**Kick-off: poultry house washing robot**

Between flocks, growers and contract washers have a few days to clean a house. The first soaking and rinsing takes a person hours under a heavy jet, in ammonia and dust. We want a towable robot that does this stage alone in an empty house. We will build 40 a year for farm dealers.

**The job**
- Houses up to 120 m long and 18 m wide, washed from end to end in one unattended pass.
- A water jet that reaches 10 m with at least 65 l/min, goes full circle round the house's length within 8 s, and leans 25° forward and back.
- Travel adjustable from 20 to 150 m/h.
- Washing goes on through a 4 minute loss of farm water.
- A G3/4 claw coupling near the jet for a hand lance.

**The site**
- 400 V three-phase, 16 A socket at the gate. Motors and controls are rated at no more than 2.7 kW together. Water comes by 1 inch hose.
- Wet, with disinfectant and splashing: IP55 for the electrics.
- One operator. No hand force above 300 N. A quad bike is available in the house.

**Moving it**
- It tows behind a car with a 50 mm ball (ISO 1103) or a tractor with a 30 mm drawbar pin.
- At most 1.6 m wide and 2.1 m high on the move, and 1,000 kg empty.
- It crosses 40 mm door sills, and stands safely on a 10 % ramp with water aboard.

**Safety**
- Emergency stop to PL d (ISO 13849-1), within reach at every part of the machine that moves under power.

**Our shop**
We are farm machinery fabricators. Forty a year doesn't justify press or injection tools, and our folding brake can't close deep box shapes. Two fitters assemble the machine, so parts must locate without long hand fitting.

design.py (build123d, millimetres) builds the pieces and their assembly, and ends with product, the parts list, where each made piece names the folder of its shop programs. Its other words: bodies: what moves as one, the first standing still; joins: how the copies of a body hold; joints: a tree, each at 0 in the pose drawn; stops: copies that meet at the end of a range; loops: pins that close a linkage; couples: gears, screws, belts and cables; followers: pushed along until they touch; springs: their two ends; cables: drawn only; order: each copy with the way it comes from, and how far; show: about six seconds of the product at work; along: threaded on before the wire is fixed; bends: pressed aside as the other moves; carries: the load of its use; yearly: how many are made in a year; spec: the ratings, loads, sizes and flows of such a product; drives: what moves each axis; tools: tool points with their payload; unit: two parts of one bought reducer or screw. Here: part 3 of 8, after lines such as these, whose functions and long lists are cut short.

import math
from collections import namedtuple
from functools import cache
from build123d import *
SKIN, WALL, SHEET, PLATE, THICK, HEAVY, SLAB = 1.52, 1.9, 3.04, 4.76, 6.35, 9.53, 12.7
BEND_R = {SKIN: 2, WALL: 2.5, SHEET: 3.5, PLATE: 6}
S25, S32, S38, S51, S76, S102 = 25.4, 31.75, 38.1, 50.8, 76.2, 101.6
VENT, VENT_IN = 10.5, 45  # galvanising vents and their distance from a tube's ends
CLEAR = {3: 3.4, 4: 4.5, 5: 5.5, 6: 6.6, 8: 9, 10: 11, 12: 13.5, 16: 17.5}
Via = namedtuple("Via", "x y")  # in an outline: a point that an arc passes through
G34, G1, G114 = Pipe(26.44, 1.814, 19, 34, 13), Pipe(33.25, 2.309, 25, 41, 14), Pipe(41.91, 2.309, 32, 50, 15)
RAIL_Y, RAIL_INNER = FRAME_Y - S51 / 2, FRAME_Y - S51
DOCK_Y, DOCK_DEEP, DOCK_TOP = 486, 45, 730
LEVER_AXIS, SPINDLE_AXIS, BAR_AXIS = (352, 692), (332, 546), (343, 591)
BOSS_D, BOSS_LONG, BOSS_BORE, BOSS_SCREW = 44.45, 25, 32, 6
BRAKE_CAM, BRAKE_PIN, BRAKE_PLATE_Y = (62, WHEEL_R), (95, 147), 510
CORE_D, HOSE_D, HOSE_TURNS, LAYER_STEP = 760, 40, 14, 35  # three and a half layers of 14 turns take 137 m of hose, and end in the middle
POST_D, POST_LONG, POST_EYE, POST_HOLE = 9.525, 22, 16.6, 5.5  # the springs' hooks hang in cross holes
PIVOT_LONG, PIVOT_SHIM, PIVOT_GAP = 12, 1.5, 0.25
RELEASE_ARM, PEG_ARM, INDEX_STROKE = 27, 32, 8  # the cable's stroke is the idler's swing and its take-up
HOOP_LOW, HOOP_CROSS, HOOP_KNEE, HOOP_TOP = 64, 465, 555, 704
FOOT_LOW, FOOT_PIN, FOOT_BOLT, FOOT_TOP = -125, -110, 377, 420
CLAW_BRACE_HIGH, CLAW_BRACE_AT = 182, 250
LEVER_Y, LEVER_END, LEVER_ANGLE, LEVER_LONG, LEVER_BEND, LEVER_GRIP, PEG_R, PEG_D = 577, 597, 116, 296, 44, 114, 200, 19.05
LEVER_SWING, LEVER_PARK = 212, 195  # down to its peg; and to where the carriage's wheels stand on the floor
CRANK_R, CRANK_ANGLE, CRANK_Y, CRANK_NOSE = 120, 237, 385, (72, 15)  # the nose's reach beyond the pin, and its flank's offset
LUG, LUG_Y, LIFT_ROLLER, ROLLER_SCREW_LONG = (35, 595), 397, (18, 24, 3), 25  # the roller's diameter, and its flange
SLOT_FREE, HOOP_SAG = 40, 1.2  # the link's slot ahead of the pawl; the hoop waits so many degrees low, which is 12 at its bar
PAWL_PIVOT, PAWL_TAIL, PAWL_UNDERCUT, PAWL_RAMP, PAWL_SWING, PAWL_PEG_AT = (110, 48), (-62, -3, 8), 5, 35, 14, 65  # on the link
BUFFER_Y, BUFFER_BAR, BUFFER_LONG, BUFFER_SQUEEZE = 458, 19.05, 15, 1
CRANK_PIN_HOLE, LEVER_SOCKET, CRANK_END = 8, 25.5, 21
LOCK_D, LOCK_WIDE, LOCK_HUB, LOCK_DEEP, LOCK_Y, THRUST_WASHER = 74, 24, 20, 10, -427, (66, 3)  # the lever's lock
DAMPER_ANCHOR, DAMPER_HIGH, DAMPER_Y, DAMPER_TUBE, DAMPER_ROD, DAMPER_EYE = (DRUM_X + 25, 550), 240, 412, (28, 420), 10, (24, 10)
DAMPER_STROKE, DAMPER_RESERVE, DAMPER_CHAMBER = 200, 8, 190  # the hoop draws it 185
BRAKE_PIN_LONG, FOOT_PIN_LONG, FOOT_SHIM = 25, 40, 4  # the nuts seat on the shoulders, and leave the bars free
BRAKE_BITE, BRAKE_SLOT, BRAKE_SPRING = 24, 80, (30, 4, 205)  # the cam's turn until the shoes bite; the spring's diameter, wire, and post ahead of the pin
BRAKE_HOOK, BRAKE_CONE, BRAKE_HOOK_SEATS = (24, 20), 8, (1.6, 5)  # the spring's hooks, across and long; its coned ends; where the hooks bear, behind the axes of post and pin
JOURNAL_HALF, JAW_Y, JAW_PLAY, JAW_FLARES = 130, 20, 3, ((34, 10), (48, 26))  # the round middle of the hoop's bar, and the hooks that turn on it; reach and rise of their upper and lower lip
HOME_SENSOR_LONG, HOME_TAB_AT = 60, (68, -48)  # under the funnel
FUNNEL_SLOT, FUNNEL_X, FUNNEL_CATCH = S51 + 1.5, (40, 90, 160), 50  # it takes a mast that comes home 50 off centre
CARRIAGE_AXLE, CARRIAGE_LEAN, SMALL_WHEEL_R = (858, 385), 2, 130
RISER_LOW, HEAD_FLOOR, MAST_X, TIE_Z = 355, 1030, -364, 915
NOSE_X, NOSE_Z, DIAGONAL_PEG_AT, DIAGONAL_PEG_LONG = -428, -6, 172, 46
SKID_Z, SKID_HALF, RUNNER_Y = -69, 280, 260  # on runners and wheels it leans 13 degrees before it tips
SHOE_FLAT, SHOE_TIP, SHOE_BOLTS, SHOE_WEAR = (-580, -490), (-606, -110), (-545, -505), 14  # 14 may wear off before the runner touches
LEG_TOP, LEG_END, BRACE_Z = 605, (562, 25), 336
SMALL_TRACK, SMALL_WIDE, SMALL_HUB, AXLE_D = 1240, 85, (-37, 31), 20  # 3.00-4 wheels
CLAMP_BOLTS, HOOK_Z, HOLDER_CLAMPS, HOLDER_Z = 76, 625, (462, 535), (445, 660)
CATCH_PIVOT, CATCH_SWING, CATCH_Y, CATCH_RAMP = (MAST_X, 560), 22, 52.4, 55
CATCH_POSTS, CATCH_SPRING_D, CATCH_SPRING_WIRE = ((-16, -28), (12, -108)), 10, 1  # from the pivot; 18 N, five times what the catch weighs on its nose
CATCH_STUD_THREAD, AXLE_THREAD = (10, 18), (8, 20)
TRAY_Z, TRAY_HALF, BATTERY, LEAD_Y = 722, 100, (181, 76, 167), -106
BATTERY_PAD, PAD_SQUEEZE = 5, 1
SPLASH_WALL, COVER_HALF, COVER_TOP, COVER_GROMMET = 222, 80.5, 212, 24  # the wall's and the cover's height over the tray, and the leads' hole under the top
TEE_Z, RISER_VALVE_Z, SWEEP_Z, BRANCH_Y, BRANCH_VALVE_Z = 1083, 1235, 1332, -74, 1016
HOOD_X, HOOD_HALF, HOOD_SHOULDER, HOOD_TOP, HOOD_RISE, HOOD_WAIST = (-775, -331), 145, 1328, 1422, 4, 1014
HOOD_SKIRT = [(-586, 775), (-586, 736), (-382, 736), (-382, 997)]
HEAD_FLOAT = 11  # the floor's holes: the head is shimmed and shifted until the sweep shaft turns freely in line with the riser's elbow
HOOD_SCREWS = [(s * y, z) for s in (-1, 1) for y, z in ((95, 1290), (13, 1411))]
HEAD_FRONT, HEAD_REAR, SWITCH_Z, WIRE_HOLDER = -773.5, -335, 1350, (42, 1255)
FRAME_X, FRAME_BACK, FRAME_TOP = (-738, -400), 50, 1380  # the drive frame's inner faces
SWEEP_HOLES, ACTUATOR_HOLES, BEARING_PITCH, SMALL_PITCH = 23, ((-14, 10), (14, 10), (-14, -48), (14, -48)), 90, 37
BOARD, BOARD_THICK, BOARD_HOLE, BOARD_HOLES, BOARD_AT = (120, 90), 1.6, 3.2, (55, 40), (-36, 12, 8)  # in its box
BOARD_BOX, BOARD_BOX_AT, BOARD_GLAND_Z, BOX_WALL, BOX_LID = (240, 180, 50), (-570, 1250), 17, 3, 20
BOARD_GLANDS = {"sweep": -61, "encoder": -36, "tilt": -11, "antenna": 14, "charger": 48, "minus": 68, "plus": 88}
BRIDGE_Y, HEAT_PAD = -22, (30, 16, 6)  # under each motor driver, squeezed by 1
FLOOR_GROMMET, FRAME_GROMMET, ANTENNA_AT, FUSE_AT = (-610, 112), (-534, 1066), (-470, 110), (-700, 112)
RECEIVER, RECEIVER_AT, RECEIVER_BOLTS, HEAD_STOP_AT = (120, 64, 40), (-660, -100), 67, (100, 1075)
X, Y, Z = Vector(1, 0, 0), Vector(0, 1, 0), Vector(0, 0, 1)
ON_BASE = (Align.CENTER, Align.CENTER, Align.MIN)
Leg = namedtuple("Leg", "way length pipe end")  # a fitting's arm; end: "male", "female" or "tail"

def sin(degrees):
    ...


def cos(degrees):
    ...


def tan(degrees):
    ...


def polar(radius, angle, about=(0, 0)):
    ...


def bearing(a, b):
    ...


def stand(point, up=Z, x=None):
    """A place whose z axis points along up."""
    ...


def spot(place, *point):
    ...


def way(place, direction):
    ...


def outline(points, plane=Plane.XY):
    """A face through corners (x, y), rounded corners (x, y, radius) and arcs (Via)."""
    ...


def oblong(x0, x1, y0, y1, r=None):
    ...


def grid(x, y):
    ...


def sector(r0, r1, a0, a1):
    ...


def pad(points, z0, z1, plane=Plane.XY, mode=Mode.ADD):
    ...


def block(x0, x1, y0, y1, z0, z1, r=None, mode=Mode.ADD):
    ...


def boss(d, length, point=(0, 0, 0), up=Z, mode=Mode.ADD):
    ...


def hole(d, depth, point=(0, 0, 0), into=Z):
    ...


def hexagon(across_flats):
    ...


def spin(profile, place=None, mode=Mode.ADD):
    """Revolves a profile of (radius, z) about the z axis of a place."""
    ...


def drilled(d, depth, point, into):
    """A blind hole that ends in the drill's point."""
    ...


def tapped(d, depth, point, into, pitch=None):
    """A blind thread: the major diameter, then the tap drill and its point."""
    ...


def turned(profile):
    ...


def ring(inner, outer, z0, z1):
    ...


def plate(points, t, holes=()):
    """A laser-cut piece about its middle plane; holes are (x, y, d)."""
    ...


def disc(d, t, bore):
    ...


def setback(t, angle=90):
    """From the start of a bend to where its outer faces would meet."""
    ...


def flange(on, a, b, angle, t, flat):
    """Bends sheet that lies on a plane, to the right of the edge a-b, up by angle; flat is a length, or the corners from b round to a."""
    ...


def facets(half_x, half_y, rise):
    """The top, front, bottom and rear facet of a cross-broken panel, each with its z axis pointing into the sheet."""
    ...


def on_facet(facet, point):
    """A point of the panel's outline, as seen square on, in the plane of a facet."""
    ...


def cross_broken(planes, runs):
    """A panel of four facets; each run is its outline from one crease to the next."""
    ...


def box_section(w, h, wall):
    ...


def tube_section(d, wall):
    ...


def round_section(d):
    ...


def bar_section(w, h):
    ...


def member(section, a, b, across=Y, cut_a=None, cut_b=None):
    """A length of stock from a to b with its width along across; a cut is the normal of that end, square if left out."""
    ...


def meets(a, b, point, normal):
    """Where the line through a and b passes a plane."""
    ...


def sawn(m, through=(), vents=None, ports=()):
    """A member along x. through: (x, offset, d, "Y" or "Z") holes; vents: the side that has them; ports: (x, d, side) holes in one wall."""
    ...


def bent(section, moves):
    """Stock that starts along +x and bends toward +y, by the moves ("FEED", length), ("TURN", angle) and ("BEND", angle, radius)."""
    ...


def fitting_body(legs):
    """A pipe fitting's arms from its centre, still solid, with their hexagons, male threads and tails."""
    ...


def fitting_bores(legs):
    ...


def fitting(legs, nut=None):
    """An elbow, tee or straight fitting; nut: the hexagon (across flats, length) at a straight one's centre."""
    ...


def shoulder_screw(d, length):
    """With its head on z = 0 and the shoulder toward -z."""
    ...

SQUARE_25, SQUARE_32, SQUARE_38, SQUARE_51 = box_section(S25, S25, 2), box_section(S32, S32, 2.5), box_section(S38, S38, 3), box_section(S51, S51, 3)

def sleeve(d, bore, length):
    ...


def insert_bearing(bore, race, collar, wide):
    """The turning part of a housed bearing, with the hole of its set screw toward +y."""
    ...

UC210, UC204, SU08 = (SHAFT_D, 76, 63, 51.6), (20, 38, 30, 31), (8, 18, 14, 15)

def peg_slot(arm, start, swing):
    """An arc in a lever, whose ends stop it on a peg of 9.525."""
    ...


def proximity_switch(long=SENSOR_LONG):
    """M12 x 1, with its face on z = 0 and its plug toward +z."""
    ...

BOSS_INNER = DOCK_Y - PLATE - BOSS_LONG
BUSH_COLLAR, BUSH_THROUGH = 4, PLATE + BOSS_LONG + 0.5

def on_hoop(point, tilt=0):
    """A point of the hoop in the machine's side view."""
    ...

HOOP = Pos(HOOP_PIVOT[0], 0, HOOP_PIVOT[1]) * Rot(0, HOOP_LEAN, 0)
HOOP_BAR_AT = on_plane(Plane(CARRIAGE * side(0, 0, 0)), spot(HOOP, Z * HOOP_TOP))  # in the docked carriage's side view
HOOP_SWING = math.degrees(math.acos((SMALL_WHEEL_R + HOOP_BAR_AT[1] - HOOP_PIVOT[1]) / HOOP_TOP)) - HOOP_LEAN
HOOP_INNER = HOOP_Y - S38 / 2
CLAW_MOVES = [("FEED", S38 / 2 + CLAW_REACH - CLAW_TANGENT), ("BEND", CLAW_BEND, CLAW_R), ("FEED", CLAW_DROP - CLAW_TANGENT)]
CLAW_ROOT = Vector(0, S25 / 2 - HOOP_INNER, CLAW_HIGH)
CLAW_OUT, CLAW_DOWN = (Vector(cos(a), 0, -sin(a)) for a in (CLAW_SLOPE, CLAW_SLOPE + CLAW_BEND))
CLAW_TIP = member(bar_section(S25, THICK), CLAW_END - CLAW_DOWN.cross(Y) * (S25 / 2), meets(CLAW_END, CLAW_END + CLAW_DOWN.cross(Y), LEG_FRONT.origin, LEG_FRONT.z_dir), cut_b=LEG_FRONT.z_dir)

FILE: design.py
CLAW_BRACE = member(SQUARE_25, (-12, CLAW_ROOT.Y, CLAW_BRACE_HIGH), CLAW_ROOT + CLAW_OUT * CLAW_BRACE_AT - CLAW_OUT.cross(Y) * (S25 / 2), cut_b=CLAW_OUT.cross(Y))


def make_claw():
    return bent(SQUARE_25, CLAW_MOVES)


def make_claw_tip():
    return sawn(CLAW_TIP)


def make_claw_brace():
    return sawn(CLAW_BRACE)


def make_hoop_lug():
    """Hangs behind the far shoulder, where the link has its longest arm under the greatest load, and the pawl has room to rise under the bar."""
    eye, r = (LUG[0], LUG[1] - HOOP_TOP), 15
    return plate([(S38 / 2, 10), (S38 / 2, -40), polar(r, 182, eye), Via(*polar(r, 270, eye)), polar(r, 355, eye), (60, 10, 15)], HEAVY, [(*eye, 10)])


def make_mast_funnel():
    """Leads the carriage's mast to the middle of the hoop, and keeps it there."""
    root, throat, tip = FUNNEL_X
    mouth_half = S51 / 2 + FUNNEL_CATCH
    half = [(-14, 60, 6), (tip - 12, mouth_half + 9, 6), (tip + 3, mouth_half + 2, 2), (throat, FUNNEL_SLOT / 2, 20), (root, FUNNEL_SLOT / 2, 3)]
    return plate([*half, *((x, -y, r) for x, y, r in half[::-1])], THICK)


def make_home_sensor():
    return proximity_switch(HOME_SENSOR_LONG)


# The hoop's feet push the brake bars forward. Each bar draws its cam's arm after it by a spring: once the shoes bite, the slot runs on past the pin,
# and the spring pulls with 360 N, which gives about 330 N m at each wheel whatever the wear, and 3 kN against the hose.
# They are the parking brake too: with the lever locked at its second hole the carriage stands on its wheels, still hooked, and the springs' 290 N hold 2.4 kN, an 18 % slope with a full tank.
BRAKE_BAR_LONG = math.dist(BRAKE_PIN, on_hoop((0, FOOT_PIN)))


def make_brake_bar():
    """From the brake's pin, with x toward the hoop's foot."""
    with BuildPart() as part:
        block(-BRAKE_SPRING[2] - 15, BRAKE_BAR_LONG + 15, -S32 / 2, S32 / 2, -THICK / 2, THICK / 2, 12)
        pad([(0.2, 5.2), Via(-5, 0), (0.2, -5.2), (BRAKE_SLOT, -5.2), Via(BRAKE_SLOT + 5.2, 0), (BRAKE_SLOT, 5.2)], -THICK, THICK, mode=Mode.SUBTRACT)
        hole(10.2, THICK, (BRAKE_BAR_LONG, 0, -THICK / 2))
    return part.part


def make_brake_spring():
    """As fitted, along z from inside one hook to inside the other. Its ends are coned down to small hooks, which bend less than hooks of the coil's size."""
    (d, wire, post), (hook_d, hook_long) = BRAKE_SPRING, BRAKE_HOOK
    long, hook_r = post - BRAKE_HOOK_SEATS[0] + BRAKE_HOOK_SEATS[1], (hook_d - wire) / 2
    flank = [(hook_d / 2, hook_long), (d / 2, hook_long + BRAKE_CONE), (d / 2, long - hook_long - BRAKE_CONE), (hook_d / 2, long - hook_long)]
    hook = bent(round_section(wire), [("FEED", hook_long + wire - hook_r), ("BEND", 180, hook_r)])
    with BuildPart() as part:
        spin([*flank, *((r - wire, z) for r, z in flank[::-1])])
        with Locations(stand((hook_r, 0, hook_long + wire / 2), Y, -Z), stand((hook_r, 0, long - hook_long - wire / 2), -Y, Z)):
            add(hook)
    return part.part


def make_brake_pin():
    return shoulder_screw(10, BRAKE_PIN_LONG)


def make_foot_pin():
    return shoulder_screw(10, FOOT_PIN_LONG)


def make_foot_pin_shim():
    return turned(ring(10.1, 16, 0, FOOT_SHIM))


# The crank pulls the hoop up by an arched link, whose pawl hooks behind a roller on the hoop. It spends its whole swing on the 31 degrees in which the carriage hangs: the 475 N m
# that this asks at most are 245 N at the lever's end, and the empty hoop takes under 40. No spring drives the lever, and a damper lets the carriage sink slowly if the hand lets go.
# At the top the crank is past centre, the link lies on the shaft and the hoop on its buffer. In the last 8 degrees before the peg the crank's nose lifts the pawl,
# and the roller is free to run on in the link's slot, whose end carries the waiting hoop. An index pin locks the lever at the top, parked, and on the peg.
CRANK_PIN, LUG_PIN = polar(CRANK_R, CRANK_ANGLE, LEVER_AXIS), on_hoop(LUG)
LINK_LONG, LINK_ANGLE = math.dist(CRANK_PIN, LUG_PIN), bearing(CRANK_PIN, LUG_PIN)


def slot_run(lever, tilt):
    """How far behind the pawl's hook the roller lies."""
    return math.dist(polar(CRANK_R, CRANK_ANGLE - lever, LEVER_AXIS), on_hoop(LUG, tilt)) - LINK_LONG


SLOT_END = slot_run(LEVER_SWING, HOOP_SWING + HOOP_SAG)

LEVER_TANGENT = 60 * tan(LEVER_BEND / 2)
LEVER_MOVES = [("FEED", LEVER_LONG - S25 / 2 - LEVER_TANGENT), ("BEND", LEVER_BEND, 60), ("FEED", LEVER_GRIP - LEVER_TANGENT)]
COLLAR_START = DOCK_Y + BUSH_COLLAR + 0.5
HUB_START = COLLAR_START + THRUST_WASHER[1]
CRANK_HUB_LONG, COLLAR_LONG = BOSS_INNER - 1.5 - CRANK_Y - HEAVY, 16
LEVER_HUB, CRANK_HUB = sleeve(BOSS_D, S25 + 0.1, LEVER_END - HUB_START), sleeve(BOSS_D, S25 + 0.1, CRANK_HUB_LONG)
LEVER_SHAFT = member(round_section(S25), (-LEVER_END + 4, 0, 0), (COLLAR_START + COLLAR_LONG + 2, 0, 0))
CRANK_PIN_Y = CRANK_Y + HEAVY + CRANK_HUB_LONG / 2
LOCK_PIN_Y = LOCK_Y + (LOCK_WIDE + LOCK_HUB) / 2
PEG = polar((S25 + PEG_D) / 2, LEVER_ANGLE - LEVER_SWING - 90, polar(PEG_R, LEVER_ANGLE - LEVER_SWING, LEVER_AXIS))
LEVER_PEG = member(round_section(PEG_D), (PEG[0], -DOCK_Y, PEG[1]), (PEG[0], -LEVER_Y - 15, PEG[1]), X)
LEVER_TUBE = tube_section(S25, 3)


def make_lever():
    return bent(LEVER_TUBE, LEVER_MOVES)


def make_lever_plug():
    r = S25 / 2 - LEVER_TUBE["wall"] + 0.02
    return turned([(0, 3), (S25 / 2, 3, 2), (S25 / 2, 0), (r, 0), (r, -10), (r - 1, -12), (r - 2, -12), (r - 2, 0), (0, 0)])


def make_lever_hub():
    with BuildPart() as part:
        spin(LEVER_HUB)
        hole(LEVER_SOCKET, BOSS_D, Z * (LEVER_Y - HUB_START), X)
    return part.part


def make_lever_shaft():
    """Its cross holes are drilled with the hubs in place, so that the crank lines up with the hoop's lug."""
    return sawn(LEVER_SHAFT, [(y + LEVER_END - 4, 0, CRANK_PIN_HOLE, "Z") for y in (LOCK_PIN_Y, CRANK_PIN_Y)])


def make_thrust_washer():
    return turned(ring(S25 + 0.6, THRUST_WASHER[0], 0, THRUST_WASHER[1]))


def make_lever_peg():
    return sawn(LEVER_PEG)


def make_crank():
    pin_at, (reach, flank) = (CRANK_R, 0), CRANK_NOSE
    nose = [(CRANK_R + 18, flank, 5), (CRANK_R + reach, flank, 3), (CRANK_R + reach, flank + 13, 8)]
    return plate([polar(CRANK_END, 89), Via(-CRANK_END, 0), polar(CRANK_END, -89), polar(16, -89, pin_at), Via(*polar(16, -45, pin_at)), polar(16, -5, pin_at), *nose], HEAVY, [(0, 0, S25 + 0.4), (*pin_at, 10)])


def make_crank_hub():
    with BuildPart() as part:
        spin(CRANK_HUB)
        hole(CRANK_PIN_HOLE, BOSS_D, (-BOSS_D / 2, 0, CRANK_HUB_LONG / 2), X)
    return part.part


def make_crank_pin():
    return turned(ring(5, CRANK_PIN_HOLE + 0.08, -22.5, 22.5))


def make_lift_link():
    """From the crank's pin, with x toward the roller; it arches over the lever's shaft."""
    x, y = polar(CRANK_R, CRANK_ANGLE - 180 - LINK_ANGLE)
    rest, top, r = y + S25 / 2, PAWL_PIVOT[1] + 16, LIFT_ROLLER[0] / 2
    front, rear = LINK_LONG - SLOT_FREE, LINK_LONG + SLOT_END
    points = [(-16, -16, 15), (20, -16, 30), (x - 30, rest, 40), (x + 70, rest, 60), (front - 25, -20, 50), (rear + 22, -20, 19), (rear + 22, 20, 19), (front - 10, 20, 80), (x + 60, top, 40), (x - 30, top, 40), (-16, 14, 15)]
    with BuildPart() as part:
        add(plate(points, HEAVY, [(0, 0, 12.2), (*PAWL_PIVOT, 10)]))
        block(front - r, rear + r, -r - 0.2, r + 0.2, -HEAVY, HEAVY, r + 0.19, Mode.SUBTRACT)
    return part.part


PAWL_SEAT = LIFT_ROLLER[0] / 2 + 0.6
PAWL_PEG = member(round_section(9.525), *((LINK_LONG - PAWL_PEG_AT, PAWL_SEAT - 9.525 / 2, -HEAVY / 2 - z) for z in (0, 10)), X)


def make_pawl():
    """About its pivot. Its weight lays it on the peg, the load draws its undercut hook in, and a roller that comes from behind lifts it by the ramp."""
    roller, (*tail, r) = (LINK_LONG - PAWL_PIVOT[0], -PAWL_PIVOT[1]), PAWL_TAIL
    face = bearing((0, 0), roller) - PAWL_UNDERCUT
    tip = polar(6, face - 90, polar(PAWL_SEAT, face, roller))
    ramp, under = polar(40, PAWL_RAMP, (tip[0] + 3, tip[1])), roller[1] + PAWL_SEAT
    hook = [(roller[0], under), Via(*polar(PAWL_SEAT, 40, roller)), polar(PAWL_SEAT, face, roller), tip, (tip[0] + 3, tip[1]), (*ramp, 2), (ramp[0] - 4, ramp[1] + 8, 5)]
    back = [(roller[0] - 20, under + 16, 60), (-8, 16, 16), polar(r, 90, tail), Via(*polar(r, 180, tail)), polar(r, 270, tail)]
    return plate([(10, -15, 60), (roller[0] - PAWL_PEG_AT - 25, under, 60), *hook, *back], HEAVY, [(0, 0, 12.2)])


def make_pawl_peg():
    return sawn(PAWL_PEG)


def make_lift_roller():
    """With its flange on z = 0, under the screw's head."""
    d, collar, thick = LIFT_ROLLER
    return turned([(6.03, -0.1), (collar / 2, -0.1), (collar / 2, -0.1 - thick), (d / 2, -0.1 - thick), (d / 2, 0.1 - ROLLER_SCREW_LONG), (6.03, 0.1 - ROLLER_SCREW_LONG)])


def make_roller_screw():
    return shoulder_screw(12, ROLLER_SCREW_LONG)


BUFFER_Z = DOCK_TOP + BUFFER_BAR / 2
BUFFER_X = meets(Z * BUFFER_Z, X + Z * BUFFER_Z, spot(HOOP, X * (-S38 / 2)), way(HOOP, X)).X + BUFFER_SQUEEZE - BUFFER_LONG
BUFFER_BLOCK = member(bar_section(BUFFER_BAR, BUFFER_BAR), *((BUFFER_X - BUFFER_BAR / 2, BUFFER_Y + s * 15, BUFFER_Z) for s in (-1, 1)), X)


def make_buffer_block():
    return sawn(BUFFER_BLOCK, [(BUFFER_BLOCK.length / 2, 0, 6, "Y")])


def make_hoop_buffer():
    return turned([(0, -12), (3, -12), (3, 0), (12.5, 0), (12.5, BUFFER_LONG - 5), (5, BUFFER_LONG), (0, BUFFER_LONG)])


def make_shaft_collar():
    with BuildPart() as part:
        spin(ring(S25 + 0.04, 40, 0, COLLAR_LONG))
        hole(8, 20, Z * (COLLAR_LONG / 2), Y)
    return part.part


LOCK_RING = [(S25 / 2 + 0.05, 0), (LOCK_D / 2, 0), (LOCK_D / 2, LOCK_WIDE), (BOSS_D / 2, LOCK_WIDE), (BOSS_D / 2, LOCK_WIDE + LOCK_HUB), (S25 / 2 + 0.05, LOCK_WIDE + LOCK_HUB)]
LOCK_HOLES = [Vector(*polar(LOCK_D / 2, CRANK_ANGLE - 90 - turn), LOCK_WIDE / 2) for turn in (0, LEVER_PARK, LEVER_SWING)]
LOCK_TAB = member(bar_section(S25, S25), *((LEVER_AXIS[0], y, DOCK_TOP + S25 / 2) for y in (16 - DOCK_Y, LOCK_Y + LOCK_WIDE / 2)), X)


def make_lock_ring():
    """Pinned on the lever's shaft; the index pin rides on its rim, and drops into a hole at each end of the swing and at the parking place."""
    with BuildPart() as part:
        spin(LOCK_RING)
        hole(CRANK_PIN_HOLE, BOSS_D, (-BOSS_D / 2, 0, LOCK_WIDE + LOCK_HUB / 2), X)
        for p in LOCK_HOLES:
            drilled(CLEAR[6], LOCK_DEEP, p, (-p.X, -p.Y, 0))
    return part.part


def make_lock_tab():
    return sawn(LOCK_TAB, [(LOCK_TAB.length - LOCK_WIDE / 2, 0, 12, "Z")])


DAMPER_PIN, DAMPER_SEAT = on_hoop((0, DAMPER_HIGH)), DAMPER_Y + DAMPER_EYE[1] / 2 + PIVOT_GAP
DAMPER_LONG = math.dist(DAMPER_ANCHOR, DAMPER_PIN)
STAND_STUD = member(round_section(S32), *((DAMPER_ANCHOR[0], y, DAMPER_ANCHOR[1]) for y in (RAIL_INNER, DAMPER_SEAT)), X)
HOOP_STUD = member(bar_section(S32, S32), *((0, y, DAMPER_HIGH) for y in (HOOP_INNER, DAMPER_SEAT)), X)
DAMPER_STUD_THREAD = (10, 20)


def make_stand_stud():
    with BuildPart() as part:
        add(sawn(STAND_STUD))
        hole(DAMPER_STUD_THREAD[0], STAND_STUD.length, into=X)
    return part.part


def make_hoop_stud():
    with BuildPart() as part:
        add(sawn(HOOP_STUD))
        tapped(*DAMPER_STUD_THREAD, X * HOOP_STUD.length, -X)
    return part.part


def damper_eye(x):
    boss(DAMPER_EYE[0], DAMPER_EYE[1], (x, 0, -DAMPER_EYE[1] / 2))
    hole(12.2, DAMPER_EYE[1], (x, 0, -DAMPER_EYE[1] / 2))


def make_damper():
    """The tube, from its eye along x."""
    d, long = DAMPER_TUBE
    with BuildPart() as part:
        boss(DAMPER_ROD - 2, 30, X * 8, X)
        boss(d, long, X * 30, X)
        damper_eye(0)
        hole(DAMPER_ROD + 0.1, long, X * DAMPER_CHAMBER, X)
        hole(d - 6, DAMPER_STROKE + 4.1, X * (DAMPER_CHAMBER - 0.05), X)
    return part.part


def make_damper_rod():
    piston = DAMPER_CHAMBER + DAMPER_RESERVE
    with BuildPart() as part:
        boss(DAMPER_ROD, DAMPER_LONG - 16 - piston, X * piston, X)
        boss(DAMPER_ROD - 2, 10, X * (DAMPER_LONG - 8), -X)
        boss(DAMPER_TUBE[0] - 6.1, 4, X * piston, X)
        damper_eye(DAMPER_LONG)
    return part.part


# ---------------------------------------------------------------- carriage frame
MAST_FRONT, MAST_REAR = MAST_X - S51 / 2, MAST_X + S51 / 2
DIAGONAL_TOP = lambda x: NOSE_Z + x - NOSE_X + S51 / 2 / cos(45)
RISER_PORT = NOSE_Z - S51 / 2 - NOSE_X
RISER = member(box_section(S51, S51, 4), (0, 0, RISER_LOW), (0, 0, HEAD_FLOOR - THICK))
DIAGONAL = member(box_section(S38, S51, 3), (NOSE_X, 0, NOSE_Z), (-S51 / 2, 0, RISER_PORT), Y, X, X)
MAST = member(SQUARE_51, (MAST_X, 0, DIAGONAL_TOP(MAST_X)), (MAST_X, 0, HEAD_FLOOR - WALL - THICK), Y, Z - X)
MAST_TIE = member(tube_section(33.7, 2.6), (MAST_REAR, 0, TIE_Z), (-S51 / 2, 0, TIE_Z))
LEG_LINE = Vector(0, -S51 / 2, LEG_TOP), Vector(0, -LEG_END[0], LEG_END[1])
CARRIAGE_LEG = member(SQUARE_38, *LEG_LINE, X, Y, Y)
LEG_BRACE = member(SQUARE_25, (MAST_X, -S51 / 2, BRACE_Z), meets(*LEG_LINE, Z * BRACE_Z, Z) - X * (S38 / 2), Z, Y, X)
HOLDER_X = S51 / 2 + 2 * HEAVY + S32 / 2
HOLDER = member(tube_section(S32, 2), *((HOLDER_X, 0, z) for z in HOLDER_Z))
HOLDER_BAR = member(bar_section(19.05, 9.525), *((S51 / 2 + 1.5 * HEAVY, 0, z) for z in (HOLDER_Z[0], HOLDER_CLAMPS[1] + 20)))
HEAD_BOLTS = [(MAST_X - 30 + x, y) for x, y in grid(35, 39)]


def make_riser():
    """The water rises in it, from the diagonal."""
    return sawn(RISER, ports=[(RISER_PORT - RISER_LOW, 30, Z)])


def make_riser_foot():
    return plate(oblong(-S51 / 2, S51 / 2, -S51 / 2, S51 / 2, 6), THICK)


def make_riser_cap():
    return plate(oblong(-S51 / 2, S51 / 2, -S51 / 2, S51 / 2, 6), THICK, [(0, 0, G114.bore)])


def make_diagonal():
    return sawn(DIAGONAL)


DIAGONAL_PEG = member(round_section(9.525), *(spot(DIAGONAL.place, DIAGONAL_PEG_AT, 0, 0) + Vector(cos(45), 0, -sin(45)) * (S51 / 2 + out) for out in (0, DIAGONAL_PEG_LONG)))


def make_diagonal_peg():
    return sawn(DIAGONAL_PEG)


def make_mast():
    return sawn(MAST, ports=[(VENT_IN, VENT, Z), (MAST.length - 25, VENT, -Z)])


def head_seat(t):
    return plate(oblong(MAST_X - 78, MAST_REAR, -58, 58, 6), t, [(*p, CLEAR[8]) for p in HEAD_BOLTS])


def make_mast_plate():
    return head_seat(THICK)


def make_head_shim():
    """Picked from a set of 0.5 to 3.5, to suit the height at which the riser's threads leave the elbow."""
    return head_seat(WALL)


def make_mast_gusset():
    return plate([(NOSE_X, DIAGONAL_TOP(NOSE_X)), (MAST_FRONT, DIAGONAL_TOP(MAST_FRONT)), (MAST_FRONT, 300), (MAST_FRONT - 6, 300)], THICK)


def make_mast_tie():
    return sawn(MAST_TIE, vents=-Z)


def make_skid_plate():
    """Closes the diagonal, and carries the hose's nipple and the skid's bar."""
    return plate(oblong(-30, 30, SKID_Z - S38 / 2 - NOSE_Z, 44, 4), HEAVY, [(0, 0, G114.bore)])


SKID_BAR = member(SQUARE_38, *((NOSE_X - HEAVY - S38 / 2, s * SKID_HALF, SKID_Z) for s in (-1, 1)), -X)
SHOE_TOP, SHOE_LOW = SKID_Z - S38 / 2, SHOE_WEAR - SMALL_WHEEL_R
SHOE_HOLES = [(x, (SHOE_TOP + SHOE_LOW) / 2, CLEAR[12]) for x in SHOE_BOLTS]


def make_skid_bar():
    return sawn(SKID_BAR)


def make_runner():
    """Welded under and ahead of the skid's bar."""
    rear, nose = NOSE_X - HEAVY, SHOE_BOLTS[0] - 15
    return plate([(nose, SHOE_LOW, 10), (rear - 4, SHOE_LOW, 10), (rear - 4, SHOE_TOP), (rear - S38, SHOE_TOP), (rear - S38, SKID_Z + 12), (SHOE_BOLTS[1] - 12, SHOE_TOP, 20), (nose, SHOE_TOP, 10)], HEAVY, SHOE_HOLES)


def make_runner_shoe():
    """The wearing part, with a ramp at each end."""
    front, rear = SHOE_FLAT
    return plate([(*SHOE_TIP, 4), (front, -SMALL_WHEEL_R, 20), (rear, -SMALL_WHEEL_R, 10), (rear + 12, SHOE_LOW, 6), (rear + 8, SHOE_TOP + 6, 6), (SHOE_BOLTS[0] - 14, SHOE_TOP + 6, 15)], SLAB, SHOE_HOLES)


def make_carriage_leg():
    return sawn(CARRIAGE_LEG, vents=Z)


def make_leg_brace():
    return sawn(LEG_BRACE, vents=Y)


def make_leg_plate():
    return plate(oblong(-22, 22, -22, 58, 6), THICK, [(0, 0, 12.4)])


AXLE_SHOULDER, AXLE_TIP = (SMALL_TRACK / 2 + z - LEG_END[0] - THICK for z in (SMALL_HUB[0] - 0.3, SMALL_HUB[1] + 0.3))
AXLE_PIN = [(0, 1.5 - THICK), (6.1, 1.5 - THICK), (6.1, 0), (S32 / 2, 0), (S32 / 2, AXLE_SHOULDER), (AXLE_D / 2 - 0.1, AXLE_SHOULDER), (AXLE_D / 2 - 0.1, AXLE_TIP - 1), (AXLE_D / 2 - 1.1, AXLE_TIP), (0, AXLE_TIP)]


def make_axle_pin():
    with BuildPart() as part:
        spin(AXLE_PIN)
        tapped(*AXLE_THREAD, Z * AXLE_TIP, -Z)
    return part.part


def make_axle_washer():
    return disc(45, SHEET, CLEAR[8])


def make_carriage_tyre():
    half, blocks = SMALL_WIDE / 2, 36
    with BuildPart() as part:
        spin([(58, -27), (68, -27), Via(96, -half), (121, -31), Via(SMALL_WHEEL_R, 0), (121, 31), Via(96, half), (68, 27), (58, 27)])
        notch = extrude(outline([(116, 40), (119.5, 27), (125.5, 12), (135, 12), (135, 40)], Plane.XZ.offset(-2.5)), amount=5, dir=-Y, mode=Mode.PRIVATE)
        add([s.rotate(Axis.Z, 360 / blocks * (k + turn)) for s, turn in ((notch, 0), (notch.rotate(Axis.X, 180), 0.5)) for k in range(blocks)], mode=Mode.SUBTRACT)
        for z in (-6, 6):
            spin(oblong(SMALL_WHEEL_R - 3.5, SMALL_WHEEL_R + 1, z - 1.5, z + 1.5), mode=Mode.SUBTRACT)
    return part.part


def make_carriage_rim():
    with BuildPart() as part:
        half = [(19, 2), (54, 2), (54, 27), (60, 31), (67, 31), (67, 27), (58, 27)]
        spin([(AXLE_D / 2, SMALL_HUB[0]), (AXLE_D / 2, SMALL_HUB[1]), (19, SMALL_HUB[1]), *half, *((r, -z) for r, z in half[::-1]), (19, SMALL_HUB[0])])
        for k in range(8):
            pad(oblong(17, 55, -1.5, 1.5), -25, 25, Plane(Rot(0, 0, 45 * k)))
    return part.part


def make_clamp_plate():
    return plate(oblong(-50, 50, -20, 20, 6), HEAVY, [(s * CLAMP_BOLTS / 2, 0, CLEAR[8]) for s in (-1, 1)])


def make_holder():
    return sawn(HOLDER)


def make_holder_bar():
    return sawn(HOLDER_BAR)


def make_hook_plate():
    """Clamped on the mast's front, about its bolts; its stem carries the jaws."""
    low = HOOP_BAR_AT[1] - 60 - HOOK_Z
    half = [(50, 20, 6), (50, -20, 6), (S51 / 2 + 1, -20, 4), (S51 / 2 + 1, low, 4)]
    return plate([*half, *((-x, y, r) for x, y, r in half[::-1])], SLAB, [(s * CLAMP_BOLTS / 2, 0, CLEAR[8]) for s in (-1, 1)])


def make_hook():
    """A jaw about the hoop's bar; it bears on the bar's top and back. Its lips take a bar that waits from 10 too high to 29 too low, since the hoop floats."""
    r, back, top = S51 / 2 + 0.25, MAST_FRONT - SLAB - HOOP_BAR_AT[0], HOOK_Z + 18 - HOOP_BAR_AT[1]
    low, ((upper, rise), (lower, drop)) = -r - JAW_PLAY, JAW_FLARES
    seat = [(-upper, r + rise, 2), (-12, r, 10), (0, r), Via(*polar(r, 45)), (r, 0), (r, -JAW_PLAY), Via(*polar(r, -45, (0, -JAW_PLAY))), (0, low), (-12, low, 10), (-lower, low - drop, 2)]
    return plate([*seat, (-lower, low - drop - 9, 4), (back, -58), (back, top), (back - 14, top, 6), (-upper, r + rise + 10, 4)], THICK)


CATCH_STUD = member(round_section(S25), (0, 0, 0), (CATCH_Y - S51 / 2, 0, 0))
CATCH_PEG = member(round_section(9.525), (0, 0, 0), (CATCH_Y + 12 - S51 / 2, 0, 0))


def make_catch():
    """Rides up the hoop's bar on its ramp and drops over it; the bar's pull passes through the pivot, and the ends of the slot are the stops."""
    bar, r = (HOOP_BAR_AT[0] - CATCH_PIVOT[0], HOOP_BAR_AT[1] - CATCH_PIVOT[1]), S51 / 2 + 0.8
    out = bearing((0, 0), bar)
    tip = polar(8, out + 90, polar(r, out, bar))
    ramp = polar(42, 180 - CATCH_RAMP, (tip[0] - 3, tip[1]))
    nose = [(ramp[0], ramp[1] + 10, 5), ramp, (tip[0] - 3, tip[1]), tip, polar(r, out, bar), Via(*polar(r, 90, bar)), polar(r, 45, bar)]
    with BuildPart() as part:
        pad([(-24, -46, 10), (26, -46, 12), (18, 14, 20), (-14, 44, 30), (bar[0], 56, 40), *nose, (-22, 4, 10)], -HEAVY / 2, HEAVY / 2)
        pad(peg_slot(PEG_ARM, -90, CATCH_SWING), -HEAVY, HEAVY, mode=Mode.SUBTRACT)
        hole(12.2, HEAVY, Z * (-HEAVY / 2))
    return part.part


def make_catch_stud():
    with BuildPart() as part:
        add(sawn(CATCH_STUD))
        tapped(*CATCH_STUD_THREAD, X * CATCH_STUD.length, -X)
    return part.part


def make_catch_spring():
    return turned(ring(CATCH_SPRING_D - 2 * CATCH_SPRING_WIRE, CATCH_SPRING_D, 0, math.dist(*CATCH_POSTS) - POST_D))


def make_catch_peg():
    return sawn(CATCH_PEG)


STRAP_T, STRAP_R, STRAP_LEG, STRAP_BOLT_Y, STRAP_HALF = 2, 4, BATTERY[1] + 1.7, BATTERY[1] + 15, TRAY_HALF
STRAP_BAR, STRAP_FOOT, STRAP_RISE, STRAP_BEND = bar_section(STRAP_T, S32), ("FEED", STRAP_HALF - STRAP_LEG - STRAP_R), ("FEED", BATTERY[2] + BATTERY_PAD - PAD_SQUEEZE - 2 * STRAP_R), ("BEND", 90, STRAP_R)
STRAP_MOVES = [STRAP_FOOT, STRAP_BEND, STRAP_RISE, ("TURN", 180), STRAP_BEND, ("FEED", 2 * (STRAP_LEG - STRAP_R)), STRAP_BEND, STRAP_RISE, ("TURN", 180), STRAP_BEND, STRAP_FOOT]


BATTERY_X = -setback(SHEET) - BATTERY[0] / 2
TRAY_FRONT = BATTERY_X - BATTERY[0] / 2 - 0.5
COVER_FRONT = TRAY_FRONT - setback(SHEET) - 1


def make_battery_tray():
    """From the mast forward, with a lip that keeps the batteries, and a back that stands between them and the jet."""
    back, lip, wall = -setback(SHEET), COVER_HALF - 3, SPLASH_WALL - setback(SHEET)
    with BuildPart() as part:
        block(TRAY_FRONT, back, -TRAY_HALF, TRAY_HALF, 0, SHEET)
        flange(Plane.XY, (TRAY_FRONT, -lip), (TRAY_FRONT, lip), 90, SHEET, [(2 * lip, 16, 5), (0, 16, 5)])
        flange(Plane.XY, (back, TRAY_HALF), (back, -TRAY_HALF), 90, SHEET, [(2 * TRAY_HALF, wall, 8), (0, wall, 8)])
        for s in (-1, 1):
            hole(CLEAR[6], SHEET, (BATTERY_X, s * STRAP_BOLT_Y, 0))
    return part.part


COVER_REAR, COVER_DEEP, COVER_FOOT = -SHEET - 0.5, COVER_TOP - SHEET - STRAP_T, TRAY_HALF - COVER_HALF - setback(SKIN)


def make_battery_cover():
    """Top, front and near side. It slides back against the tray's wall, and is held by the strap's bolts; its top's inner face lies on z = 0."""
    r, far = BEND_R[SKIN], COVER_HALF + SKIN
    front, near, skirt = COVER_FRONT + r, r - COVER_HALF, COVER_DEEP - r - setback(SKIN)
    with BuildPart() as part:
        block(front, COVER_REAR, near, far, 0, SKIN)
        flange(Plane.XY, (front, near + 1), (front, far), -90, SKIN, skirt - 4)
        wall = flange(Plane.XY, (COVER_REAR, near), (front + 1, near), -90, SKIN, skirt)
        flange(wall, (4, skirt), (COVER_REAR - front - 5, skirt), 90, SKIN, COVER_FOOT)
        hole(CLEAR[6], SKIN, (BATTERY_X, -STRAP_BOLT_Y, -COVER_DEEP))
        hole(25, SKIN, (COVER_FRONT, 0, -COVER_GROMMET), -X)
    return part.part


def make_battery_cover_side():
    """Welded in, since the brake can't fold so deep a U."""
    wall, low = Plane((0, COVER_HALF + SKIN, 0), x_dir=X, z_dir=-Y), setback(SKIN) - COVER_DEEP
    with BuildPart() as part:
        pad([(COVER_FRONT, low), (COVER_REAR, low), (COVER_REAR, 0), (COVER_FRONT, 0, BEND_R[SKIN])], 0, SKIN, wall)
        flange(wall, (COVER_REAR - 4, low), (COVER_FRONT + 7, low), -90, SKIN, COVER_FOOT)
        hole(CLEAR[6], SKIN, (BATTERY_X, STRAP_BOLT_Y, -COVER_DEEP))
    return part.part


def make_tray_strut():
    return plate([(0, -42), (0, -30), (-112, 0), (-158, 0)], THICK)


def make_battery():
    long, wide, high = BATTERY
    with BuildPart() as part:
        block(-long / 2, long / 2, -wide / 2, wide / 2, 0, high, 3)
        for s in (-1, 1):
            boss(12, 5, (s * 76, 22, high))
    return part.part


def make_battery_strap():
    with BuildPart() as part:
        add(bent(STRAP_BAR, STRAP_MOVES))
        for s in (-1, 1):
            hole(CLEAR[6], STRAP_T, (STRAP_HALF + s * STRAP_BOLT_Y, -STRAP_T / 2, 0), Y)
    return part.part


def make_battery_pad():
    return plate(oblong(-15, 15, -70, 70), BATTERY_PAD)


def make_charging_plug():
    return turned([(0, 30), (3.5, 30), (3.5, 0), (9, 0), (12, 12), (12, 62), (0, 62)])


def make_plug_cap():
    return turned([(0, 62), (12.05, 62), (12.05, 54), (16, 54), (16, 68), (10, 70), (10, 78), (0, 78)])


# ---------------------------------------------------------------- valves and fittings
NIPPLE_LONG = 32
LEGS = {  # the arms of each fitting and valve
    "Weld nipple": [Leg(Z, NIPPLE_LONG, G114, "male")],
    "Hose coupling": [Leg(-Z, 30, G114, "female")],
    "Riser tee": [Leg(-Z, TEE_Z - HEAD_FLOOR - NIPPLE_LONG + G114.grip, G114, "female"), Leg(Z, 38, G114, "female"), Leg(-Y, 38, G34, "female")],
    "Riser nipple": [Leg(s * Z, (RISER_VALVE_Z - 45 - TEE_Z - 38) / 2 + G114.grip, G114, "male") for s in (-1, 1)],
    "Riser valve": [Leg(Z, 45, G114, "female"), Leg(-Z, SWEEP_Z - 40 + G114.grip - RISER_VALVE_Z, G114, "male")],
    "Riser elbow": [Leg(-Z, 40, G114, "female"), Leg(-X, 36, G114, "female")],
    "Branch elbow": [Leg(Y, -BRANCH_Y - 38 + G34.grip, G34, "male"), Leg(-Z, 36, G34, "female")],
    "Branch valve": [Leg(-Z, TEE_Z - BRANCH_VALVE_Z - 36 + G34.grip, G34, "male"), Leg(Z, 31, G34, "female")],
    "Claw coupling": [Leg(Z, 30, G34, "male")],
}


def stem_top(pipe):
    return pipe.outer / 2 + 14


def valve_body(legs):
    """A ball valve along z, with its stem toward +x and a dog that stops the lever."""
    p = legs[0].pipe
    with BuildPart() as part:
        fitting_body(legs)
        boss(p.outer + 6, 0.8 * p.outer, Z * (-0.4 * p.outer))
        boss(min(18, 0.75 * p.outer), stem_top(p), up=X)
        pad(sector(5.1, 7.4, 0, 90), stem_top(p) - 1, stem_top(p) + 3, Plane.YZ)
        fitting_bores(legs)
        Sphere(0.75 * p.bore + 0.05, rotation=(20, 35, 0), mode=Mode.SUBTRACT)
        hole(min(10, p.bore - 1) + 0.1, stem_top(p), into=X)
    return part.part


def valve_lever(p, long, short=9):
    """Ball, stem and lever, open; the lever points to +z."""
    top = stem_top(p) + 3.1
    with BuildPart() as part:
        Sphere(0.75 * p.bore, rotation=(20, 35, 0))
        hole(p.bore, 2 * p.bore, Z * -p.bore)
        boss(min(10, p.bore - 1), top + 8 - p.bore / 2 - 0.2, X * (p.bore / 2 + 0.2), X)
        pad(sector(5.1, 9, 180, 360), top - 3, top + 1, Plane.YZ)
        pad(oblong(-9.5, 9.5, -short, min(long, 30), 8), top, top + 4, Plane.YZ)
        if long > 30:
            pad([(top, 20), (top + 10, 38), (top + 10, long, 2), (top + 16, long, 2), (top + 16, 36), (top + 4, 16)], -9, 9, Plane.XZ)
    return part.part


def make_weld_nipple():
    with BuildPart() as part:
        fitting_body(LEGS["Weld nipple"])
        fitting_bores(LEGS["Weld nipple"])
    return part.part


def make_hose_coupling():
    """A compression coupling with a ribbed nut."""
    with BuildPart() as part:
        fitting_body(LEGS["Hose coupling"])
        spin([(0, 0), (27, 0), (27, 12), (30, 12), (30, 50), (24, 58), (0, 58)])
        for k in range(8):
            pad(oblong(28, 33, -2, 2), 14, 48, Plane(Rot(0, 0, 45 * k)))
        fitting_bores(LEGS["Hose coupling"])
        hole(G114.bore, 58)
        hole(HOSE_D + 0.4, 48, Z * 10)
    return part.part


def make_riser_tee():
    return fitting(LEGS["Riser tee"])


def make_riser_nipple():
    return fitting(LEGS["Riser nipple"])


def make_riser_valve():
    return valve_body(LEGS["Riser valve"])


def make_riser_valve_lever():
    return valve_lever(G114, 115)


def make_riser_elbow():
    return fitting(LEGS["Riser elbow"])


def make_branch_elbow():
    return fitting(LEGS["Branch elbow"])


def make_branch_valve():
    return valve_body(LEGS["Branch valve"])


def make_branch_valve_lever():
    return valve_lever(G34, 84)


def make_claw_coupling():
    with BuildPart() as part:
        fitting_body(LEGS["Claw coupling"])
        pad(hexagon(30), 6, 15)
        boss(34, 10, Z * -4)
        for a in (0, 180):
            pad(sector(15, 23, a - 30, a + 30), -13, 3)
        hole(G34.bore, 45, Z * -15)
    return part.part


# ---------------------------------------------------------------- head
HOOD_BEND_Z = HOOD_SHOULDER - setback(SKIN, 45)
HOOD_CENTRE = (sum(HOOD_X) / 2, (HOOD_BEND_Z + HOOD_WAIST) / 2)
FRAME_BOLTS = [(x, FRAME_BACK + 22) for x in (FRAME_X[0] + 30, FRAME_X[1] - 70)]
RECEIVER_HOLES, ANTENNAS = [(RECEIVER_AT[0] + s * RECEIVER_BOLTS, RECEIVER_AT[1]) for s in (-1, 1)], [(ANTENNA_AT[0], s * ANTENNA_AT[1]) for s in (1, -1)]


def hood_section(gap, low):
    """The inside of the hood, from low on one side over the ridge to the other; heights from the head's floor."""
    inset = SKIN + gap
    half, top = HOOD_HALF - inset, HOOD_TOP - inset - HEAD_FLOOR
    shoulder = HOOD_SHOULDER - HEAD_FLOOR - inset * tan(22.5)
    ridge = half - (top - shoulder)
    return [(half, low), (half, shoulder, 4), (ridge, top, 4), (-ridge, top, 4), (-half, shoulder, 4), (-half, low)]

def make_hood_side():
    """Cross-broken, about the centre of its cross, with half of the roof."""
    half_x, half_y = HOOD_X[1] - HOOD_CENTRE[0], HOOD_BEND_Z - HOOD_CENTRE[1]
    corners = [(half_x, half_y), (-half_x, half_y), (-half_x, -half_y), (half_x, -half_y)]
    skirt = [(x - HOOD_X[0] - 1, HOOD_WAIST - z) for x, z in HOOD_SKIRT[::-1]]
    planes, rise = facets(half_x, half_y, HOOD_RISE), HOOD_TOP - HOOD_SHOULDER
    slope, crease = rise / sin(45) - 2 * setback(SKIN, 45), math.degrees(math.atan(HOOD_RISE / half_y))
    with BuildPart() as part:
        cross_broken(planes, [corners[:2], corners[1:3], corners[2:], [corners[3], corners[0]]])
        flange(planes[2], *(on_facet(planes[2], (x, -half_y)) for x in (1 - half_x, half_x - 1)), -crease, SKIN, skirt)
        a, b = (on_facet(planes[0], (x, half_y)) for x in (half_x - 1, 1 - half_x))
        roof = flange(planes[0], a, b, 45 - crease, SKIN, slope)
        flange(roof, (0, slope), (2 * half_x - 2, slope), 45, SKIN, HOOD_HALF - rise - setback(SKIN, 45))
    return part.part


def make_far_hood_side():
    with BuildPart() as part:
        add(mirror(make_hood_side(), Plane.XY, mode=Mode.PRIVATE))
    return part.part


def make_hood_rib():
    low = HOOD_SCREWS[0][1] - 15 - HEAD_FLOOR
    top = FRAME_TOP + 8 - HEAD_FLOOR
    return plate([*hood_section(0.1, low), (-80, low), (-80, top - 45, 10), (-35, top, 10), (35, top, 10), (80, top - 45, 10), (80, low)], THICK, [(y, z - HEAD_FLOOR, 5) for y, z in HOOD_SCREWS])


def make_head_chassis():
    """Floor and both end walls, with the floor's underside on z = 0."""
    back, section = setback(SHEET), hood_section(0.6, 0)
    half = section[0][0]
    wall = [(half + p[0], p[1] - back, *p[2:]) for p in section[1:-1]]
    with BuildPart() as part:
        block(HEAD_FRONT + back, HEAD_REAR - back, -half, half, 0, SHEET)
        flange(Plane.XY, (HEAD_FRONT + back, -half), (HEAD_FRONT + back, half), 90, SHEET, wall)
        flange(Plane.XY, (HEAD_REAR - back, half), (HEAD_REAR - back, -half), 90, SHEET, wall)
        for point, d in (*((p, HEAD_FLOAT) for p in HEAD_BOLTS), *((p, CLEAR[6]) for p in (*FRAME_BOLTS, *RECEIVER_HOLES)), (FLOOR_GROMMET, 25), *((p, 10.4) for p in ANTENNAS), (FUSE_AT, 16.4)):
            hole(d, SHEET, (*point, 0))
        screws = [(p, CLEAR[5]) for p in HOOD_SCREWS]
        for (y, z), d in (*screws, ((0, SWITCH_Z), 16.4), (WIRE_HOLDER, CLEAR[5]), (HEAD_STOP_AT, 22.4)):
            hole(d, SHEET, (HEAD_FRONT, y, z - HEAD_FLOOR), X)
        for (y, z), d in (*screws, ((0, SWEEP_Z), 24), *(((s * BEARING_PITCH / 2, SWEEP_Z), CLEAR[10]) for s in (-1, 1))):
            hole(d, SHEET, (HEAD_REAR, y, z - HEAD_FLOOR), -X)
    return part.part


def make_drive_frame():
    """A channel standing on the floor; its back lies on z = 0, with x and y as the carriage's x and z."""
    r, low = BEND_R[SHEET], HEAD_FLOOR + SHEET
    x0, x1, web, deep = FRAME_X[0] + r, FRAME_X[1] - r, Plane.XY.offset(-SHEET), FRAME_BACK + 45 - r
    foot = low + setback(SHEET)
    with BuildPart() as part:
        pad(oblong(x0, x1, foot, FRAME_TOP), 0, SHEET, web)
        high = FRAME_TOP - foot
        flange(web, (x0, foot), (x0, FRAME_TOP), 90, SHEET, [(high, deep, 8), (low - foot, deep), (low - foot, 12)])
        flange(web, (x1, FRAME_TOP), (x1, foot), 90, SHEET, [(FRAME_TOP - low, 12), (FRAME_TOP - low, deep), (0, deep, 8)])
        flange(web, (x1 - 45, foot), (x0 + 8, foot), -90, SHEET, [(x1 - x0 - 53, 28, 6), (0, 28, 6)])
        for x, y in FRAME_BOLTS:
            hole(CLEAR[6], SHEET, (x, low, FRAME_BACK - y), Y)
        for (y, z), d in (((0, 0), 24), *((p, CLEAR[6]) for p in grid(SWEEP_HOLES, SWEEP_HOLES))):
            hole(d, SHEET, (FRAME_X[1], SWEEP_Z + z, FRAME_BACK - y), X)
        for y, z in ACTUATOR_HOLES:
            hole(CLEAR[5], SHEET, (FRAME_X[0], SWEEP_Z + z, FRAME_BACK - y), -X)
        for x, z in box_corners(BOARD_BOX):
            hole(CLEAR[5], SHEET, (BOARD_BOX_AT[0] + x, BOARD_BOX_AT[1] + z, 0), -Z)
        hole(25, SHEET, (*FRAME_GROMMET, 0), -Z)
    return part.part


def make_head_board():
    with BuildPart() as part:
        block(-BOARD[0] / 2, BOARD[0] / 2, -BOARD[1] / 2, BOARD[1] / 2, 0, BOARD_THICK)
        for x, y in grid(*BOARD_HOLES):
            hole(BOARD_HOLE, BOARD_THICK, (x, y, 0))
    return part.part


def box_corners(size):
    return grid(size[0] / 2 - 11, size[1] / 2 - 11)


def box_shell(size, high, floor):
    x, y = size[0] / 2, size[1] / 2
    block(-x, x, -y, y, 0, high, 8)
    block(BOX_WALL - x, x - BOX_WALL, BOX_WALL - y, y - BOX_WALL, floor, high + floor, 5, Mode.SUBTRACT)
    for p in box_corners(size):
        boss(19, high, (*p, 0))


def enclosure(size, studs, screw, glands, gland):
    """Its threads are blind, so that no screw passes the seal; studs are (x, y, height) on its floor."""
    with BuildPart() as part:
        box_shell(size, size[2], BOX_WALL)
        for p in box_corners(size):
            hole(5, 16, (*p, size[2]), -Z)
            hole(5, 16, (*p, 0))
        for x, y, high in studs:
            boss(2.5 * screw, high, (x, y, 0))
            hole(screw, high - 2, (x, y, high), -Z)
        for x, z in glands:
            hole(gland + 0.4, BOX_WALL, (x, -size[1] / 2, z), Y)
    return part.part


def enclosure_lid(size):
    with BuildPart() as part:
        box_shell(size, BOX_LID, -BOX_WALL)
        for p in box_corners(size):
            hole(CLEAR[5], BOX_LID, (*p, 0))
            hole(10, 8, (*p, BOX_LID), -Z)
    return part.part


def cable_gland(d, flats, bore):
    with BuildPart() as part:
        spin([(0, -d / 2 - 2), (d / 2, -d / 2 - 2), (d / 2, 0), (flats / 2 - 1, 0), (flats / 2 - 1, d + 2, 1.5), (0, d + 2)])
        pad(hexagon(flats), 0, d / 4)
        hole(bore, 2 * d, Z * (-d / 2 - 2))
    return part.part


BOARD_STUDS = [(BOARD_AT[0] + x, BOARD_AT[1] + y, BOARD_AT[2]) for x, y in grid(*BOARD_HOLES)]


def make_board_box():
    return enclosure(BOARD_BOX, BOARD_STUDS, 3, [(x, BOARD_GLAND_Z) for x in BOARD_GLANDS.values()], 12)


def make_board_box_lid():
    return enclosure_lid(BOARD_BOX)


def make_small_gland():
    return cable_gland(12, 15, 7)


def make_small_gland_nut():
    return panel_nut(12, 15, 4)


def make_heat_pad():
    with BuildPart() as part:
        Box(*HEAT_PAD, align=ON_BASE)
    return part.part


def make_grommet():
    """For a hole of 25 in sheet of up to 3.04."""
    return turned([(9.5, -2), (15, -2), (15, 0), (12.5, 0), (12.5, SHEET), (15, SHEET), (15, SHEET + 2), (9.5, SHEET + 2)])


def make_antenna():
    return turned([(0, -14), (5, -14), (5, 0), (10, 0), (10, 8), (6, 14), (5, 78, 4), (0, 78)])


def make_antenna_nut():
    return panel_nut(10, 14, 4)


def make_stop_receiver():
    long, wide, high = RECEIVER
    with BuildPart() as part:
        block(-long / 2, long / 2, -wide / 2, wide / 2, 0, high, 5)
        block(-RECEIVER_BOLTS - 8, RECEIVER_BOLTS + 8, -10, 10, 0, 3, 5)
        for s in (-1, 1):
            hole(CLEAR[6], 3, (s * RECEIVER_BOLTS, 0, 0))
    return part.part


def make_reel_antenna():
    return turned([(0, -14), (5, -14), (5, 0), (24, 0), (24, 14), Via(21, 20), (14, 22), (0, 22)])


def make_battery_switch():
    with BuildPart() as part:
        block(-18, 18, -18, 18, 0, 22, 4)
        hole(16, 12)
    return part.part


def make_battery_switch_knob():
    with BuildPart() as part:
        spin([(0, -SHEET - 10), (8, -SHEET - 10), (8, 0), (14, 0), (12, 6), (7, 6), (7, 18), (0, 18)])
        pad([(-28, 30, 4), (-26, 17, 4), (0, 12), (26, 17, 4), (28, 30, 4), (0, 26)], -3, 3, Plane.XZ)
    return part.part


def make_fuse_holder():
    """Its cap points to +z."""
    return turned([(0, -44), (6.5, -44), (6.5, -14), (8, -14), (8, 0), (11, 0), (11, 4), (9, 4), (9, 18, 2), (0, 18)])


def make_fuse_nut():
    return panel_nut(16, 19, 4)


def make_wire_holder():
    with BuildPart() as part:
        block(-10, 10, -10, 10, 0, 26, 3)
        hole(5, 14)
        block(-5, 5, -10, 10, 17, 23, mode=Mode.SUBTRACT)
    return part.part


def flange_housing(insert, pitch, hole_d, wide, foot, high, centre):
    """A two-bolt housing on z = 0."""
    with BuildPart() as part:
        ear, a = 0.19 * wide, math.degrees(math.acos(0.62 * wide / pitch))
        ends = [[polar(wide / 2, t - a), polar(ear, t - a, polar(pitch / 2, t)), Via(*polar(pitch / 2 + ear, t)), polar(ear, t + a, polar(pitch / 2, t)), polar(wide / 2, t + a), Via(*polar(wide / 2, t + 90))] for t in (0, 180)]
        pad([*ends[0], *ends[1]], 0, foot)
        boss(wide - 1, high)
        hole(insert[2] + 0.2, high)
        hole(insert[1] + 0.1, 0.3 * insert[3] + 0.1, Z * (centre - 0.15 * insert[3] - 0.05))
        for s in (-1, 1):
            hole(hole_d, foot, (s * pitch / 2, 0, 0))
    return part.part


def make_sweep_bearing():
    return flange_housing(UC204, BEARING_PITCH, 12, 60, 11, 25.5, 15)


def make_sweep_bearing_insert():
    return insert_bearing(*UC204)


def make_thrust_bearing():
    return flange_housing(SU08, SMALL_PITCH, CLEAR[4], 27, 4.5, 10.5, 6)


def make_thrust_bearing_insert():
    return insert_bearing(*SU08)


SWEEP_KEY = (6, 6, 28, 3.5)


def make_sweep_gearmotor():
    """Worm box on z = 0, with the motor hanging down and the encoder on top."""
    with BuildPart() as part:
        block(-40, 58, -40, 40, 0, 55, 8)
        boss(52, 135, (31, -40, 27.5), -Y)
        boss(36, 22, (0, 40, 27.5), Y)
        hole(30.1, 55)
        hole(40.1, 20.1, Z * 17.45)
        for x, y in grid(SWEEP_HOLES, SWEEP_HOLES):
            hole(6, 14, (x, y, 0))
    return part.part
